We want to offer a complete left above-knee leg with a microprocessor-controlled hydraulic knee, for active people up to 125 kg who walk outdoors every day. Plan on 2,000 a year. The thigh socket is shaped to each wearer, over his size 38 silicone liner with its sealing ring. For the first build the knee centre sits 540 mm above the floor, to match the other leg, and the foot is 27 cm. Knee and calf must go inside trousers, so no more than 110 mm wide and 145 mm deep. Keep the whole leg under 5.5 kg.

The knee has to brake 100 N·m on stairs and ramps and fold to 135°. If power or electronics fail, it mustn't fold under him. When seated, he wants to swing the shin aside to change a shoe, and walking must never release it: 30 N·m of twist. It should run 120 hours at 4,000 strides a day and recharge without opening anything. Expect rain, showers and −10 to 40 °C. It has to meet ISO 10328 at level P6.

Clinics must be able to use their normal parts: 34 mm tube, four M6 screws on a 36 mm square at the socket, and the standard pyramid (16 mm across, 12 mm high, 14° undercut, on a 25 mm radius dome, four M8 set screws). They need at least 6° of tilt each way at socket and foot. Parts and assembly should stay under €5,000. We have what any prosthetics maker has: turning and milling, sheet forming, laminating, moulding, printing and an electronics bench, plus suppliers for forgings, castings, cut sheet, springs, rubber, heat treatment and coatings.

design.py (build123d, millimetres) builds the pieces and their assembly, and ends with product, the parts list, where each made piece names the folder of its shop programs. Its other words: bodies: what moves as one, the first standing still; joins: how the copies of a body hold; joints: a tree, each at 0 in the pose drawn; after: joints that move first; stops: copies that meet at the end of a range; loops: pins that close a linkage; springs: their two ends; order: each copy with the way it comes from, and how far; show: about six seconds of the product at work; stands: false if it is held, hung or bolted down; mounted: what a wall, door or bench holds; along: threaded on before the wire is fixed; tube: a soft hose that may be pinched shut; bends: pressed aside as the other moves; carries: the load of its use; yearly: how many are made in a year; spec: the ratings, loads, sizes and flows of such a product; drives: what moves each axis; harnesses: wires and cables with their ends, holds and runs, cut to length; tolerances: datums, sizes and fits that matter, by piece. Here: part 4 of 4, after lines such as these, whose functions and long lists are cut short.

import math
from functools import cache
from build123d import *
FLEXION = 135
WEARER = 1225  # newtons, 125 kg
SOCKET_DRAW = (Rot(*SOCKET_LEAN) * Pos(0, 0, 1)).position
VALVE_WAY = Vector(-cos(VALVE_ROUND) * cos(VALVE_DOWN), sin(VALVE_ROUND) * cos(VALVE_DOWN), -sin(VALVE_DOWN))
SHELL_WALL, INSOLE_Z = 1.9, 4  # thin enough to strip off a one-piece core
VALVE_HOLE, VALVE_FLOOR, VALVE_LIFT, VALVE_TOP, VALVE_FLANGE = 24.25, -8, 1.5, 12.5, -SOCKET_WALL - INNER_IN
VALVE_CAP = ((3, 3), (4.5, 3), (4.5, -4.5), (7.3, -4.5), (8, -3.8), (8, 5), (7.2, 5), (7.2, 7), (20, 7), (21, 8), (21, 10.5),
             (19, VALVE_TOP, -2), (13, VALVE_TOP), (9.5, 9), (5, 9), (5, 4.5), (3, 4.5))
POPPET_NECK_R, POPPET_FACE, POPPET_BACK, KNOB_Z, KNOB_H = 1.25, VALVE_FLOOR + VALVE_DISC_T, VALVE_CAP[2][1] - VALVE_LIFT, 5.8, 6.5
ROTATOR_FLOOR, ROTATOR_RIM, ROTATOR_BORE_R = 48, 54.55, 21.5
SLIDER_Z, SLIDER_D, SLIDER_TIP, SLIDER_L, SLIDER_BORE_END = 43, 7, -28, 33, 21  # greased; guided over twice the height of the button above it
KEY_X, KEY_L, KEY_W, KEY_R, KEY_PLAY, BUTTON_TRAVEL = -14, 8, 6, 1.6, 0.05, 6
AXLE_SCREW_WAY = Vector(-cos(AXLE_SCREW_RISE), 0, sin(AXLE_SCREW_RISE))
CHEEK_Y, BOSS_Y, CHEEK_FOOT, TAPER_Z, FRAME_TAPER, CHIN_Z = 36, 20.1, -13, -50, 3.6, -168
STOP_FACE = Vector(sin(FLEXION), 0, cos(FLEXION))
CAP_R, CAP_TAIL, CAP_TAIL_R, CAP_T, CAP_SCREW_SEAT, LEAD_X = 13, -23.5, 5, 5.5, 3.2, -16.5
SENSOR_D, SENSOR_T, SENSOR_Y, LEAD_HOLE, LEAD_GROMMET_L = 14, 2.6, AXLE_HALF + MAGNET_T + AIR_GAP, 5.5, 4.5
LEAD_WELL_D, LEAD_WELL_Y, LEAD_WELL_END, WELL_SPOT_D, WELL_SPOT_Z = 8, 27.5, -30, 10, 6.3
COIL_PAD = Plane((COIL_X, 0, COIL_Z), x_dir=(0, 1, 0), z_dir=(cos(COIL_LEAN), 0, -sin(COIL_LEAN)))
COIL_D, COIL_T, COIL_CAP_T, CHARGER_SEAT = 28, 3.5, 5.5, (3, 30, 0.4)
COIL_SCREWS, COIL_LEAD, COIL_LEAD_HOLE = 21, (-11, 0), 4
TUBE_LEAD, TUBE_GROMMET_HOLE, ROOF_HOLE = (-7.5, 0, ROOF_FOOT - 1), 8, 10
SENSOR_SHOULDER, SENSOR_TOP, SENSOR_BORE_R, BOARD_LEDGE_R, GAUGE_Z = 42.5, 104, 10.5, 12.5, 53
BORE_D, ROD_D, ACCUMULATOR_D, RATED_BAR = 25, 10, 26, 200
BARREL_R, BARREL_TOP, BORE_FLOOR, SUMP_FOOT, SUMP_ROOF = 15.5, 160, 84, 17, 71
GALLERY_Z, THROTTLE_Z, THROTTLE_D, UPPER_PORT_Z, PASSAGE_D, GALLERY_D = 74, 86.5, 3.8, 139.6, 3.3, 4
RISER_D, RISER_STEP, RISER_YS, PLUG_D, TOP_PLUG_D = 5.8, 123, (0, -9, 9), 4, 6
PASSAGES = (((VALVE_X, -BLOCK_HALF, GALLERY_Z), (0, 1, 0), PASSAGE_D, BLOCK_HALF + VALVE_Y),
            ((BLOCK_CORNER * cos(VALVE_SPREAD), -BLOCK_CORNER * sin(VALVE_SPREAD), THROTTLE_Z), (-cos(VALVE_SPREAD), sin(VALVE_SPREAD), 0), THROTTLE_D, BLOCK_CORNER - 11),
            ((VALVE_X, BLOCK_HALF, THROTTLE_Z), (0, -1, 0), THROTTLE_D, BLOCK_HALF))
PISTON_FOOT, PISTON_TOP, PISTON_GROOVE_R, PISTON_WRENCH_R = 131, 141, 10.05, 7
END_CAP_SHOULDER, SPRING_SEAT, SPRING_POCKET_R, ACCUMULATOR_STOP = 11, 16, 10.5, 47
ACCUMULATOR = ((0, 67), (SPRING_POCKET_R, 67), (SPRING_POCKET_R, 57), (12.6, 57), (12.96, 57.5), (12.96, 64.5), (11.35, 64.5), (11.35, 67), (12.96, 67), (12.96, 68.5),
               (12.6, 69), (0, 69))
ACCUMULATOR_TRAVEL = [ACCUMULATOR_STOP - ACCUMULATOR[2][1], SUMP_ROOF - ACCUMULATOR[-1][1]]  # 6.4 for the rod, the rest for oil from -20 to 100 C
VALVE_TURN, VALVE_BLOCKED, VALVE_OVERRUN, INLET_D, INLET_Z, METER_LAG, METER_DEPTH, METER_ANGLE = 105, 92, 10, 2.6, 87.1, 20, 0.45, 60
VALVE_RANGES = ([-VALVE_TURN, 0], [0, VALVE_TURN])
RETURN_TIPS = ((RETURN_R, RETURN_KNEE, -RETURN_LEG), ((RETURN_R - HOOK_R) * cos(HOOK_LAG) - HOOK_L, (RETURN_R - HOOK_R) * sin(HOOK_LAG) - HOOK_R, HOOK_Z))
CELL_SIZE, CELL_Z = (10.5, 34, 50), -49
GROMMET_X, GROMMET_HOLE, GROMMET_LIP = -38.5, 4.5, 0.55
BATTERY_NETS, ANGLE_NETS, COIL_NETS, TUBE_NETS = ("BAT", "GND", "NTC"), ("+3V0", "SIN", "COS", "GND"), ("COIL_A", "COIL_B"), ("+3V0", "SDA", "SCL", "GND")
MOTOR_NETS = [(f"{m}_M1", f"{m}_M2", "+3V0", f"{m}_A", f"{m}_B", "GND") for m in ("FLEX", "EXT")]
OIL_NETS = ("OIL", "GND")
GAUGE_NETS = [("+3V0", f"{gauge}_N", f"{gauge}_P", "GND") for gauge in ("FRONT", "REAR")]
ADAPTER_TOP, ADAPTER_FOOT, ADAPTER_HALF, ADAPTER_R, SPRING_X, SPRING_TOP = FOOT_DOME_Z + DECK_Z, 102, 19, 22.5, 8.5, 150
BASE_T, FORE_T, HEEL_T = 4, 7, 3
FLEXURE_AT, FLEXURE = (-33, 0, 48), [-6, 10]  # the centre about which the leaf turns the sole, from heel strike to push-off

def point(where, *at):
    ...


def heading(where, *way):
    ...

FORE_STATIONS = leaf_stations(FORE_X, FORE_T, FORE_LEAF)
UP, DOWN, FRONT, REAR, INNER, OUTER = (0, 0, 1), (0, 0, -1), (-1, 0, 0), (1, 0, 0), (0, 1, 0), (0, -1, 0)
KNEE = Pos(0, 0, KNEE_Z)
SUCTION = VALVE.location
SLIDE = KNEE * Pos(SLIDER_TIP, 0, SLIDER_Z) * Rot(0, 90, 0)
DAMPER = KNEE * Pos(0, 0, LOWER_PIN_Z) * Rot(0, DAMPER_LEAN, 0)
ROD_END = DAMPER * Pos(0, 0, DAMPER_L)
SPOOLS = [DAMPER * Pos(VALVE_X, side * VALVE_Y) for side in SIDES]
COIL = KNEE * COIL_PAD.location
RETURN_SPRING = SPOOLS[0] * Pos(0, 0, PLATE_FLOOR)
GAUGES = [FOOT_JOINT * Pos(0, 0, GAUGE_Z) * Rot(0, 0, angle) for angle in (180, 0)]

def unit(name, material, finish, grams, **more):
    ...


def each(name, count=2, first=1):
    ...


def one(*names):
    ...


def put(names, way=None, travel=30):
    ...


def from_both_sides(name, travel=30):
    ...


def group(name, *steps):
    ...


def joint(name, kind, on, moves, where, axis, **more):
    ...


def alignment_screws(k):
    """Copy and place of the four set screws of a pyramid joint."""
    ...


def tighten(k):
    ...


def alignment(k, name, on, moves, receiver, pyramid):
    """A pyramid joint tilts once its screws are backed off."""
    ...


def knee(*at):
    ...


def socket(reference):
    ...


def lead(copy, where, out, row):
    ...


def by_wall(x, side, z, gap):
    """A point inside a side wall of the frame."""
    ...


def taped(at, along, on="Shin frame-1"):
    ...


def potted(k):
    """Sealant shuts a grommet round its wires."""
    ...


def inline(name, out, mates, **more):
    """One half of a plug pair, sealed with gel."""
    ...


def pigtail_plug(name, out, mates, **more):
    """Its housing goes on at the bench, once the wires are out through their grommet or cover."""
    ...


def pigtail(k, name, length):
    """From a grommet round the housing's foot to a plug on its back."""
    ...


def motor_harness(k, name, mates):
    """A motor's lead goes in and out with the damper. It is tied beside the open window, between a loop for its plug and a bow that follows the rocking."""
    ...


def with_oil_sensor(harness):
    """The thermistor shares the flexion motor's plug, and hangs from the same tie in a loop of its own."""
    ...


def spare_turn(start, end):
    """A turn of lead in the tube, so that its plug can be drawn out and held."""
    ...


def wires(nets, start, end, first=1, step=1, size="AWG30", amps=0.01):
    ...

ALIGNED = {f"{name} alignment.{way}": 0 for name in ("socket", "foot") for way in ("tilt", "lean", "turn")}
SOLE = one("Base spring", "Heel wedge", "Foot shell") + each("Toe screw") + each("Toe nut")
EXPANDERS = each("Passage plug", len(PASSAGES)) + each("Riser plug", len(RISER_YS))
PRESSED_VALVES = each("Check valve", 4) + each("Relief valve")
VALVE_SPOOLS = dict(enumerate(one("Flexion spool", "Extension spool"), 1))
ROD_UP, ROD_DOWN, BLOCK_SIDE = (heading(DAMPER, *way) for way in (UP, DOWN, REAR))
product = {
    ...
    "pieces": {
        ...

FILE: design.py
        "Grommet": unit("cable grommet 2.8 x 4.5", "rubber EPDM", "black rubber", 0.1),
    },
    "bodies": {
        "socket": one("Socket frame", "Inner socket", "Liner", "Liner seal", "Anchor", "Anchor plate", "Socket pyramid",
                      "Valve seat", "Valve O-ring", "Valve nut", "Valve spring", "Valve cap") + each("Anchor screw", 4) + ["Pinch screw-2"],
        "poppet": one("Valve poppet", "Valve disc", "Valve knob"),
        "adapter": one("Double adapter", "Rotator top") + each("Alignment screw", 4, 5),
        "head": one("Rotator base", "Rotator ring", "Rotator cover", "Lock spring", "Knee head", "Axle", "Axle screw", "Magnet holder", "Axle magnet",
                    "Upper pin", "Upper pin screw") + each("Rotator washer") + each("Alignment screw", 4, 9),
        "button": one("Lock slider", "Lock key", "Rotator button"),
        "shin": one("Shin frame", "Angle sensor", "Extension pad", "Flexion stop", "Lower pin", "Pinch screw", "Housing", "Main board", "Battery", "Lid gasket", "Housing lid",
                    "Sound vent", "Lead grommet", "Calf carrier", "Charging coil", "Coil cap", "Shin cover", "Knee cover", "Cover screw", "Calf panel",
                    "Tube plug", "Plug O-ring", "Tube grommet", "Tube", "Tube receiver", "Tube seal", "Gauge board")
        + each("Grommet", 3) + each("Carrier insert", 4) + each("Carrier screw", 4)
        + [copy for name in ("Needle bearing", "Thrust washer", "Axle cap", "Cap screw", "Stop screw", "Lower pin screw", "Board screw",
                             "Lower pin washer", "Housing screw", "Lid screw", "Coil screw", "Panel screw", "Strain gauge", "Tube dowel") for copy in each(name)],
        "cylinder": one("Cylinder", "Fill plug", "Rod guide", "Guide O-ring", "Back-up ring", "Rod seal", "Rod bush", "Wiper", "Accumulator spring", "End cap", "Lower bush",
                        "Cap nut", "Fill washer", "Motor plate", "Return spring", "Oil sensor")
        + EXPANDERS + PRESSED_VALVES + each("Spool bearing") + each("Valve motor") + each("Motor cover") + each("Plate screw"),
        "rod": one("Piston rod", "Piston", "Piston seal", "Glide ring", "Eye bush"),
        "accumulator": one("Accumulator piston", "Accumulator seal"),
        **{copy[:-2].lower(): [copy] + [f"{piece}-{k}" for piece in ("Spool seal", "Stop pin", "Drive dog", "Dog screw", "Motor shaft")]
           for k, copy in VALVE_SPOOLS.items()},
        "foot": one("Foot adapter", "Front cap", "Rear cap", "Clamp plate", "Forefoot spring", "Heel spring") + each("Foot bolt") + each("Leaf shim"),
        "sole": SOLE,
        **{copy.lower(): [copy] for k in (0, 3) for copy, _ in alignment_screws(k)},
    },
    # Metal threads are locked with a medium-strength compound, the rotator ring's with a strong one.
    # Screws through polycarbonate or PC-ABS, which the compound cracks, have a dry nylon patch instead
    "joins": [
        *[[a, b, "glue"] for a, b in (
            one("Rotator cover", "Rotator base"), one("Rotator button", "Lock slider"),
            one("Magnet holder", "Axle"), one("Axle magnet", "Magnet holder"), one("Tube plug", "Shin frame"), ("Angle sensor-1", "Axle cap-2"), one("Battery", "Housing"),
            one("Charging coil", "Calf carrier"), one("Tube receiver", "Tube"), one("Gauge board", "Tube receiver"), one("Heel wedge", "Base spring"),
            one("Front cap", "Foot adapter"), one("Rear cap", "Clamp plate"), one("Lock key", "Lock slider"), one("Oil sensor", "Cylinder"), one("Sound vent", "Housing lid"),
            *[(copy, "Shin frame-1") for copy in one("Extension pad", "Lead grommet") + each("Axle cap")], *[(gauge, "Tube receiver-1") for gauge in each("Strain gauge")],
            *[(cover, "Motor plate-1") for cover in each("Motor cover")], *[(f"Stop pin-{k}", copy) for k, copy in VALVE_SPOOLS.items()])],
        *[[a, b, "press"] for a, b in (
            one("Eye bush", "Piston rod"), one("Lower bush", "End cap"), one("Rod bush", "Rod guide"),
            *[(copy, "Shin frame-1") for copy in each("Needle bearing")], *[(copy, "Calf carrier-1") for copy in each("Carrier insert", 4)],
            *[(dowel, copy) for dowel in each("Tube dowel") for copy in one("Tube", "Tube receiver")],
            *[(copy, "Cylinder-1") for copy in PRESSED_VALVES])],
        *[[plug, "Cylinder-1", "press"] for plug in EXPANDERS],  # each slips in and is then spread into the wall by its mandrel
        ["Shin frame-1", "Tube-1", "clamp"],
        ["Anchor-1", "Socket pyramid-1", "clamp"],
        *[["Knee cover-1", cap, "snap"] for cap in each("Axle cap")],
        ["Foot shell-1", "Base spring-1", "snap"],
        ["Valve disc-1", "Valve poppet-1", "snap"],
        ["Liner-1", "Inner socket-1", "rests"],  # held by suction below its seal
    ],
    "joints": [
        joint("suction valve", "slide", "socket", "poppet", SUCTION, UP, range=[0, VALVE_LIFT]),
        *alignment(0, "socket alignment", "socket", "adapter", "adapter", "Socket pyramid-1"),
        # The pyramids above and below the rotator tilt as far as the other two, and stand locked
        joint("rotator", "hinge", "adapter", "head", KNEE * Pos(0, 0, ROTATOR_RIM), UP, after={"button": BUTTON_TRAVEL}, holds_by=one("Lock key", "Rotator top")),
        joint("button", "slide", "head", "button", SLIDE, UP, range=[0, BUTTON_TRAVEL]),
        joint("knee", "hinge", "head", "shin", KNEE, OUTER, range=[0, FLEXION], holds_by="load", lifted=True),  # swung by the hip and braked by the oil
        joint("damper swing", "hinge", "shin", "cylinder", DAMPER, INNER),
        joint("damper stroke", "slide", "cylinder", "rod", DAMPER * Pos(0, 0, PISTON_TOP), UP),
        joint("accumulator", "slide", "cylinder", "accumulator", DAMPER * Pos(0, 0, ACCUMULATOR[0][1]), UP, range=ACCUMULATOR_TRAVEL,
              holds_by="load"),  # the oil moves it by a seventh of the damper's stroke
        joint("flexion valve", "hinge", "cylinder", "flexion spool", SPOOLS[0] * Pos(0, 0, THROTTLE_Z), UP, range=VALVE_RANGES[0]),
        joint("extension valve", "hinge", "cylinder", "extension spool", SPOOLS[1] * Pos(0, 0, THROTTLE_Z), UP, range=VALVE_RANGES[1]),
        *alignment(3, "foot alignment", "shin", "foot", "shin", "Foot adapter-1"),
        # The leaves bend along their length
        joint("foot flexure", "hinge", "foot", "sole", Pos(FLEXURE_AT), INNER, range=FLEXURE, flexes="Forefoot spring-1"),
    ],
    "loops": [{"between": ["rod", "head"], "at": point(ROD_END, 0, 0, 0), "axis": INNER}],
    "stops": [
        {"joint": "knee", "at": 0, "between": one("Knee head", "Extension pad")},
        {"joint": "knee", "at": FLEXION, "between": one("Knee head", "Flexion stop")},
        {"joint": "button", "at": 0, "between": one("Lock key", "Rotator base")},
        {"joint": "button", "at": BUTTON_TRAVEL, "between": one("Lock key", "Rotator base")},
        {"joint": "suction valve", "at": 0, "between": one("Valve disc", "Valve seat")},
        {"joint": "suction valve", "at": VALVE_LIFT, "between": one("Valve poppet", "Valve cap")},
        {"joint": "accumulator", "at": ACCUMULATOR_TRAVEL[0], "between": one("Accumulator piston", "End cap")},
        {"joint": "accumulator", "at": ACCUMULATOR_TRAVEL[1], "between": one("Accumulator piston", "Cylinder")},
        *[{"joint": name, "at": VALVE_RANGES[k - 1][1], "between": [f"Stop pin-{k}", "Motor plate-1"]} for k, name in ((1, "flexion valve"), (2, "extension valve"))],
    ],
    "springs": [
        {"copy": "Valve spring-1", "from": ["poppet", point(SUCTION, 0, 0, POPPET_BACK)], "to": ["socket", point(SUCTION, 0, 0, VALVE_CAP[0][1])]},
        {"copy": "Lock spring-1", "from": ["button", point(SLIDE, 0, 0, SLIDER_L)], "to": ["head", point(KNEE, SLIDER_BORE_END, 0, SLIDER_Z)]},
        {"copy": "Accumulator spring-1", "from": ["cylinder", point(DAMPER, 0, 0, SPRING_SEAT)], "to": ["accumulator", point(DAMPER, 0, 0, ACCUMULATOR[0][1])]},
        {"copy": "Return spring-1", "from": ["cylinder", point(RETURN_SPRING, *RETURN_TIPS[0])], "to": ["flexion spool", point(RETURN_SPRING, *RETURN_TIPS[1])]},
        {"copy": "Forefoot spring-1", "from": ["foot", [FORE_STATIONS[0][0], 0, SPRING_TOP]], "to": ["sole", [FORE_STATIONS[-1][0], 0, FORE_STATIONS[-1][1]]]},
    ],
    "bends": [one("Heel wedge", "Heel spring")],
    # The knee itself has no drive: the motors only set its resistance. They give 0.098 N m an ampere, up to the limits of their bridges.
    # Each encoder is zeroed against its stop once, at power-up and at low current; in walking no valve touches a stop
    "drives": [{"joint": name, "by": [f"Valve motor-{k}", f"Motor shaft-{k}"], "rated": rated, "peak": peak, "speed": 530, "brake": False}
               for k, name, rated, peak in ((1, "flexion valve", 0.04, 0.06), (2, "extension valve", 0.03, 0.03))],
    # Rails: VBAT 3.7 V from the battery through a 1 A fuse, and 260 mA into it from the Qi receiver U5; +3V0, 250 mA, from its regulator;
    # RESERVE, 0.47 F behind a diode, which gives VBAT 0.8 J if the battery drops out, to open the extension valve and sound the buzzer
    # Valve motors: up to 0.63 A (flexion) and 0.32 A (extension) from the two bridges of U3, with their encoders on the harnesses "Flexion" and "Extension"
    # Sensors: angle on "Angle", oil temperature on "Flexion", gauges by I2C on "Tube", gyroscope on the board. The gauge board is coated and its plug filled with gel
    # Charge for 120 h at 4000 strides a day: flexion 0.67 Ah (0.45 A for 0.15 s to open from the stance setting, begun at toe load, then 0.15 A for 0.35 s),
    # extension 0.17 Ah, boards and sensors 0.96 Ah at a mean 8 mA: 1.8 of the cell's 2 Ah
    # The throttles are corrected for the oil's temperature. The buzzer warns from 70 C, and from 85 C the knee stays in stance until it has cooled
    # There is no stop button: on a low or lost battery, a fault of driver, motor, lead or sensor, or a watchdog reset, U3 lets go and the return spring sets stance
    "harnesses": [
        {"name": "Outer", "after": "Board screw-2",
         "ends": {"board": socket("J3"), "flexion": pigtail_plug("flexion", DOWN, "Flexion.plug"), "coil": pigtail_plug("coil", DOWN, "Coil.plug")},
         "holds": {"seal": potted(0)},
         "runs": [["board", 8.5, "seal"], pigtail(0, "flexion", 35), pigtail(0, "coil", 34)],
         "wires": wires(MOTOR_NETS[0] + OIL_NETS, "board", "flexion") + wires(COIL_NETS, "board", "coil", first=9)},
        {"name": "Inner", "after": "Board screw-2",
         "ends": {"board": socket("J4"), "extension": pigtail_plug("extension", DOWN, "Extension.plug"), "tube": pigtail_plug("tube", UP, "Tube.knee")},
         "holds": {"seal": potted(1), "roof": {"by": "glue", "on": "Tube grommet-1", "at": knee(*TUBE_LEAD), "along": DOWN}},
         "runs": [["board", 8.5, "seal"], pigtail(1, "extension", 35),
                  ["seal", 95, knee(-34, 9, -160), knee(-25, 5, -192), knee(-14, 1, -212), "roof", 95, *spare_turn(-236, -252), "tube"]],
         "wires": wires(TUBE_NETS, "board", "tube") + wires(MOTOR_NETS[1], "board", "extension", first=10, step=-1)},
        {"name": "Side", "after": "Board screw-2",
         "ends": {"board": socket("J2"), "angle": pigtail_plug("angle", DOWN, "Angle.plug", after="@sensor cap")},
         "holds": {"seal": potted(2)},
         "runs": [["board", 22, knee(-38, 9, -82), "seal", 42, knee(-30, 26, -80), "angle"]],
         "wires": wires(ANGLE_NETS, "board", "angle")},
        with_oil_sensor(motor_harness(0, "flexion", "Outer.flexion")), motor_harness(1, "extension", "Inner.extension"),
        {"name": "Coil", "after": "Charging coil-1",
         "ends": {"plug": inline("coil", UP, "Outer.coil"), "coil": {**lead("Charging coil-1", COIL * Pos(*COIL_LEAD, COIL_T), DOWN, REAR), "by": "solder"}},
         "holds": {"wall": taped(by_wall(-4, -1, -118, 1.2), (0.5, 0, -1)), "calf": taped(by_wall(12, -1, -148, 1.2), (0.7, 0, -1))},
         "runs": [{"via": ["plug", 85, knee(-28, -6, -100), knee(-22, -20, -88), knee(-12, -27, -100), "wall", 36, "calf", 48, knee(29, -22, -167),
                           point(COIL, *COIL_LEAD, -4), "coil"], "cover": "shrink"}],
         "wires": wires(COIL_NETS, "plug", "coil")},
        # The lead's grommet is filled with sealant just before the cap goes on
        {"name": "Angle", "after": "@sensor cap",
         "ends": {"plug": inline("angle", UP, "Side.angle", fitted_in_place=True),
                  "sensor": lead("Angle sensor-1", KNEE * Pos(-SENSOR_D / 2, SENSOR_Y + SENSOR_T / 2, 0), FRONT, UP)},
         "holds": {"seal": {"by": "glue", "on": "Lead grommet-1", "at": knee(LEAD_X, CHEEK_Y - LEAD_GROMMET_L / 2, 0), "along": OUTER, "after": "@housing"},
                   "cheek": taped(by_wall(-20, 1, -28, 1.3), DOWN)},
         "runs": [["sensor", 14, "seal", 34, knee(LEAD_X, LEAD_WELL_Y, -12), "cheek", 23, "plug"]],
         "wires": wires(ANGLE_NETS, "plug", "sensor")},
        {"name": "Battery", "after": "Battery-1",
         "ends": {"board": {"board": "Main board-1", "ref": "BT1", "by": "JST SH 3", "amps": 1, "mm2": 0.08},
                  "cell": lead("Battery-1", KNEE * Pos(GROMMET_X, -10, CELL_Z - CELL_SIZE[2] / 2), DOWN, INNER)},
         "runs": [["cell", 18, "board"]],
         "wires": wires(BATTERY_NETS, "board", "cell", size="AWG28", amps=0.9)},
        *[{"name": name, "after": "Gauge board-1",
           "ends": {"board": {"board": "Gauge board-1", "ref": f"J{k + 2}", "out": DOWN},
                    "gauge": lead(f"Strain gauge-{k + 1}", GAUGES[k] * Pos(SENSOR_BORE_R - 1.2, 0, 6), UP, INNER)},
           "runs": [["gauge", 45, "board"]],
           "wires": wires(GAUGE_NETS[k], "board", "gauge")} for k, name in enumerate(("Front gauge", "Rear gauge"))],
        {"name": "Tube", "after": "Gauge board-1",
         "ends": {"board": {"board": "Gauge board-1", "ref": "J1"}, "knee": inline("tube", DOWN, "Inner.tube", after="Tube-1")},
         "runs": [["board", 100, *spare_turn(-286, -270), "knee"]],
         "wires": wires(TUBE_NETS, "board", "knee")},
    ],
    "order": [
        group("guide", put("Rod guide-1"), put("Rod seal-1", ROD_UP), put("Rod bush-1", ROD_UP), put("Wiper-1", ROD_UP),
              put("Back-up ring-1", ROD_DOWN), put("Guide O-ring-1", ROD_DOWN)),
        # The guide slides on over a fitting cone that covers the rod's thread
        group("piston", put("Piston rod-1"), put("Eye bush-1", OUTER), put("@guide", ROD_DOWN, 40),
              put("Piston-1", ROD_DOWN), put("Piston seal-1", ROD_DOWN), put("Glide ring-1", ROD_DOWN)),
        group("accumulator", put("Accumulator piston-1"), put("Accumulator seal-1", ROD_UP)),
        group("end cap", put("End cap-1"), put("Lower bush-1", OUTER), put("Cap nut-1", ROD_UP)),
        *[group(f"spool {k}", put(copy), put(f"Spool seal-{k}", ROD_DOWN), put(f"Stop pin-{k}", BLOCK_SIDE)) for k, copy in VALVE_SPOOLS.items()],
        # The return spring is hooked into its dog, which is wound back and held while the flexion spool drops in
        group("valve drive", put("Motor plate-1"), *[put([f"Valve motor-{k}", f"Motor shaft-{k}"], ROD_DOWN) for k in (1, 2)],
              put(each("Spool bearing"), ROD_UP), put(each("Drive dog"), ROD_UP), put(each("Dog screw"), BLOCK_SIDE), put("Return spring-1", ROD_UP),
              put("@spool 1", ROD_UP), put("@spool 2", ROD_UP), put(each("Motor cover"), ROD_DOWN, 45)),
        # Filled under vacuum with both throttles open and the accumulator's piston on its setting rod; the spring goes in once the plug is tight
        group("damper", put("Cylinder-1"), put(PRESSED_VALVES, ROD_UP, 100), put(each("Riser plug", len(RISER_YS)), ROD_UP),
              *[put(f"Passage plug-{k}", heading(DAMPER, *-Vector(way))) for k, (_, way, *_) in enumerate(PASSAGES, 1)],
              put("@accumulator", ROD_DOWN, 60), put("Oil sensor-1", ROD_DOWN, 70),
              put("@valve drive", ROD_DOWN, 80), put(each("Plate screw"), ROD_DOWN, 70), put("@piston", ROD_UP, 40),
              put("Fill washer-1", BLOCK_SIDE), put("Fill plug-1", BLOCK_SIDE), put("Accumulator spring-1", ROD_DOWN, 60), put("@end cap", ROD_DOWN, 40)),
        group("rotator", put("Rotator base-1"), put("Rotator cover-1", DOWN, 50), put("Lock spring-1", FRONT, 60), put("Lock slider-1", FRONT, 40), put("Lock key-1", UP),
              put("Rotator washer-1", UP), put("Rotator top-1", UP), put("Rotator washer-2", UP), put("Rotator ring-1", UP, 40), put("Rotator button-1", FRONT)),
        group("sensor tube", put("Tube receiver-1"), put(each("Strain gauge"), UP, 50), put("Gauge board-1", UP), put("Tube seal-1", UP, 60), put("Tube-1", UP, 60),
              put(each("Tube dowel"), INNER)),
        group("tube plug", put("Tube plug-1"), put("Plug O-ring-1", DOWN), put("Tube grommet-1", DOWN)),
        group("calf", put("Calf carrier-1"), put(each("Carrier insert", 4), COIL_PAD.z_dir), put("Charging coil-1", COIL_PAD.z_dir)),
        group("foot", put("Foot adapter-1"), put("Leaf shim-1", REAR), put("Forefoot spring-1", OUTER, 50), put("Leaf shim-2", REAR), put("Heel spring-1", REAR),
              put("Clamp plate-1", REAR), put(each("Foot bolt"), REAR, 60), put("Base spring-1", DOWN), put(each("Toe screw"), DOWN), put(each("Toe nut"), UP, 10), put("Heel wedge-1", OUTER, 50),
              put("Front cap-1", FRONT), put("Rear cap-1", REAR), put("Foot shell-1", (-0.8, 0, -0.6), 250)),
        group("socket", put("Socket frame-1"), put("Anchor plate-1", UP, 350), put("Anchor-1", DOWN), put(each("Anchor screw", 4), UP, 350),
              put("Socket pyramid-1", DOWN), put("Pinch screw-2", INNER), put("Inner socket-1", SOCKET_DRAW, 350),
              group("valve seat", put("Valve seat-1"), put("Valve O-ring-1", VALVE_WAY)),
              {"put": ["@valve seat"], "path": [list(VALVE_WAY * -50), [0, 0, 320]]},
              group("poppet", put("Valve poppet-1"), put("Valve disc-1", -VALVE_WAY)),
              *[put(name, VALVE_WAY) for name in ("Valve nut-1", "@poppet", "Valve spring-1", "Valve cap-1", "Valve knob-1")]),

        put("Shin frame-1"), put("@tube plug", DOWN, 50), *from_both_sides("Needle bearing"), put("Lead grommet-1", INNER),
        put("Extension pad-1", UP), put("Flexion stop-1", STOP_FACE, 70), put(each("Stop screw"), STOP_FACE, 70),
        {"put": ["@damper"], "path": [[0, 0, 6], [70, 0, 0]]}, put("Lower pin-1", OUTER, 70), *from_both_sides("Lower pin washer"), *from_both_sides("Lower pin screw"),
        put(each("Thrust washer"), UP, 40), put("Knee head-1", UP, 50), put("Axle-1", OUTER, 80), put("Axle screw-1", AXLE_SCREW_WAY, 50),
        put("Magnet holder-1", INNER), put("Axle magnet-1", INNER), put("Upper pin-1", OUTER, 60), put("Upper pin screw-1", REAR),
        put("@calf", REAR, 50), put(each("Carrier screw"), OUTER), put(each("Carrier screw", first=3), INNER),
        group("housing", put("Housing-1"), put(each("Grommet"), DOWN), put("Grommet-3", INNER), put("Main board-1", FRONT), put(each("Board screw"), FRONT)),
        put("@housing", FRONT),
        group("sensor cap", put("Axle cap-2"), put("Angle sensor-1", OUTER)), put("@sensor cap", INNER), put("Axle cap-1", OUTER), *from_both_sides("Cap screw"),
        *[put(names, FRONT) for names in (*one("Battery", "Lid gasket", "Housing lid", "Sound vent"), each("Housing screw"), each("Lid screw"))],
        put("Shin cover-1", DOWN, 230),
        *[put(names, COIL_PAD.z_dir) for names in ("Coil cap-1", each("Coil screw"), "Calf panel-1", each("Panel screw"))],
        put("@sensor tube", DOWN, 70), put("Pinch screw-1", INNER, 60), put("@foot", DOWN), *tighten(3),
        put("@rotator", UP), *tighten(2), put("Knee cover-1", FRONT, 90), put("Cover screw-1", INNER),
        put("Double adapter-1", UP), *tighten(1), put("@socket", UP), *tighten(0), put(one("Liner", "Liner seal"), SOCKET_DRAW, 350),
    ],
    "show": [
        {"move": {**ALIGNED, "flexion valve": 78 - VALVE_TURN, "knee": 12, "accumulator": -0.9, "foot flexure": -5}, "seconds": 0.5},
        {"move": {**ALIGNED, "knee": 2, "accumulator": -0.2, "foot flexure": 8}, "seconds": 0.5},
        {"move": {**ALIGNED, "flexion valve": -VALVE_TURN, "knee": 65, "accumulator": -5, "foot flexure": 0}, "seconds": 0.6},
        {"move": {**ALIGNED, "extension valve": 58, "knee": 0, "accumulator": 0}, "seconds": 0.6},
        {"move": {**ALIGNED, "extension valve": 0, "flexion valve": 68 - VALVE_TURN, "knee": 100, "accumulator": -6.4}, "seconds": 1},
        {"move": {"button": BUTTON_TRAVEL}, "seconds": 0.2},
        {"move": {"rotator": 90}, "seconds": 0.8},
        {"move": {"rotator": 0}, "seconds": 0.8},
        {"move": {"button": 0}, "seconds": 0.2},
        {"move": {**ALIGNED, "flexion valve": 0, "knee": 0, "accumulator": 0}, "seconds": 1},
    ],
    "tolerances": {"together": [["Tube", "Tube receiver"]]},
    "stands": False,
    "mounted": ["Inner socket-1"],  # held on the wearer's thigh
    "carries": [{"on": ["Foot shell-1"], "newtons": WEARER, "way": UP}],
    "spec": {
        "grams": 4300,
        "volts": 3.7, "run_hours": 120,
        "loads": [{"in": "Cylinder-1", "bar": RATED_BAR}, {"joint": "knee", "newton_metres": 100}, {"joint": "rotator", "newton_metres": 30},
                  {"on": "Forefoot spring-1", "newtons": WEARER, "way": UP, "at": [FORE_STATIONS[-3][0], 0, INSOLE_Z + BASE_T]}],
        "flows": [
            *[{"of": "hydraulic oil", "bar": RATED_BAR, "in": point(DAMPER, -9, 0, z), "out": point(DAMPER, 0, 0, GALLERY_Z),
               "open": {valve: turns[0]}, "shut": {valve: turns[0] + VALVE_BLOCKED}, "bore": 2.5}
              for valve, z, turns in zip(("flexion valve", "extension valve"), (BORE_FLOOR + 20, PISTON_TOP + 2), VALVE_RANGES)],
            {"of": "air", "bar": 0.3, "in": point(SUCTION, 0, 0, VALVE_FLOOR - 1.5), "out": point(SUCTION, 4, 0, KNOB_Z + 2),
             "open": {"suction valve": VALVE_LIFT}, "shut": {"suction valve": 0}, "bore": 0.8},
        ],
    },
}
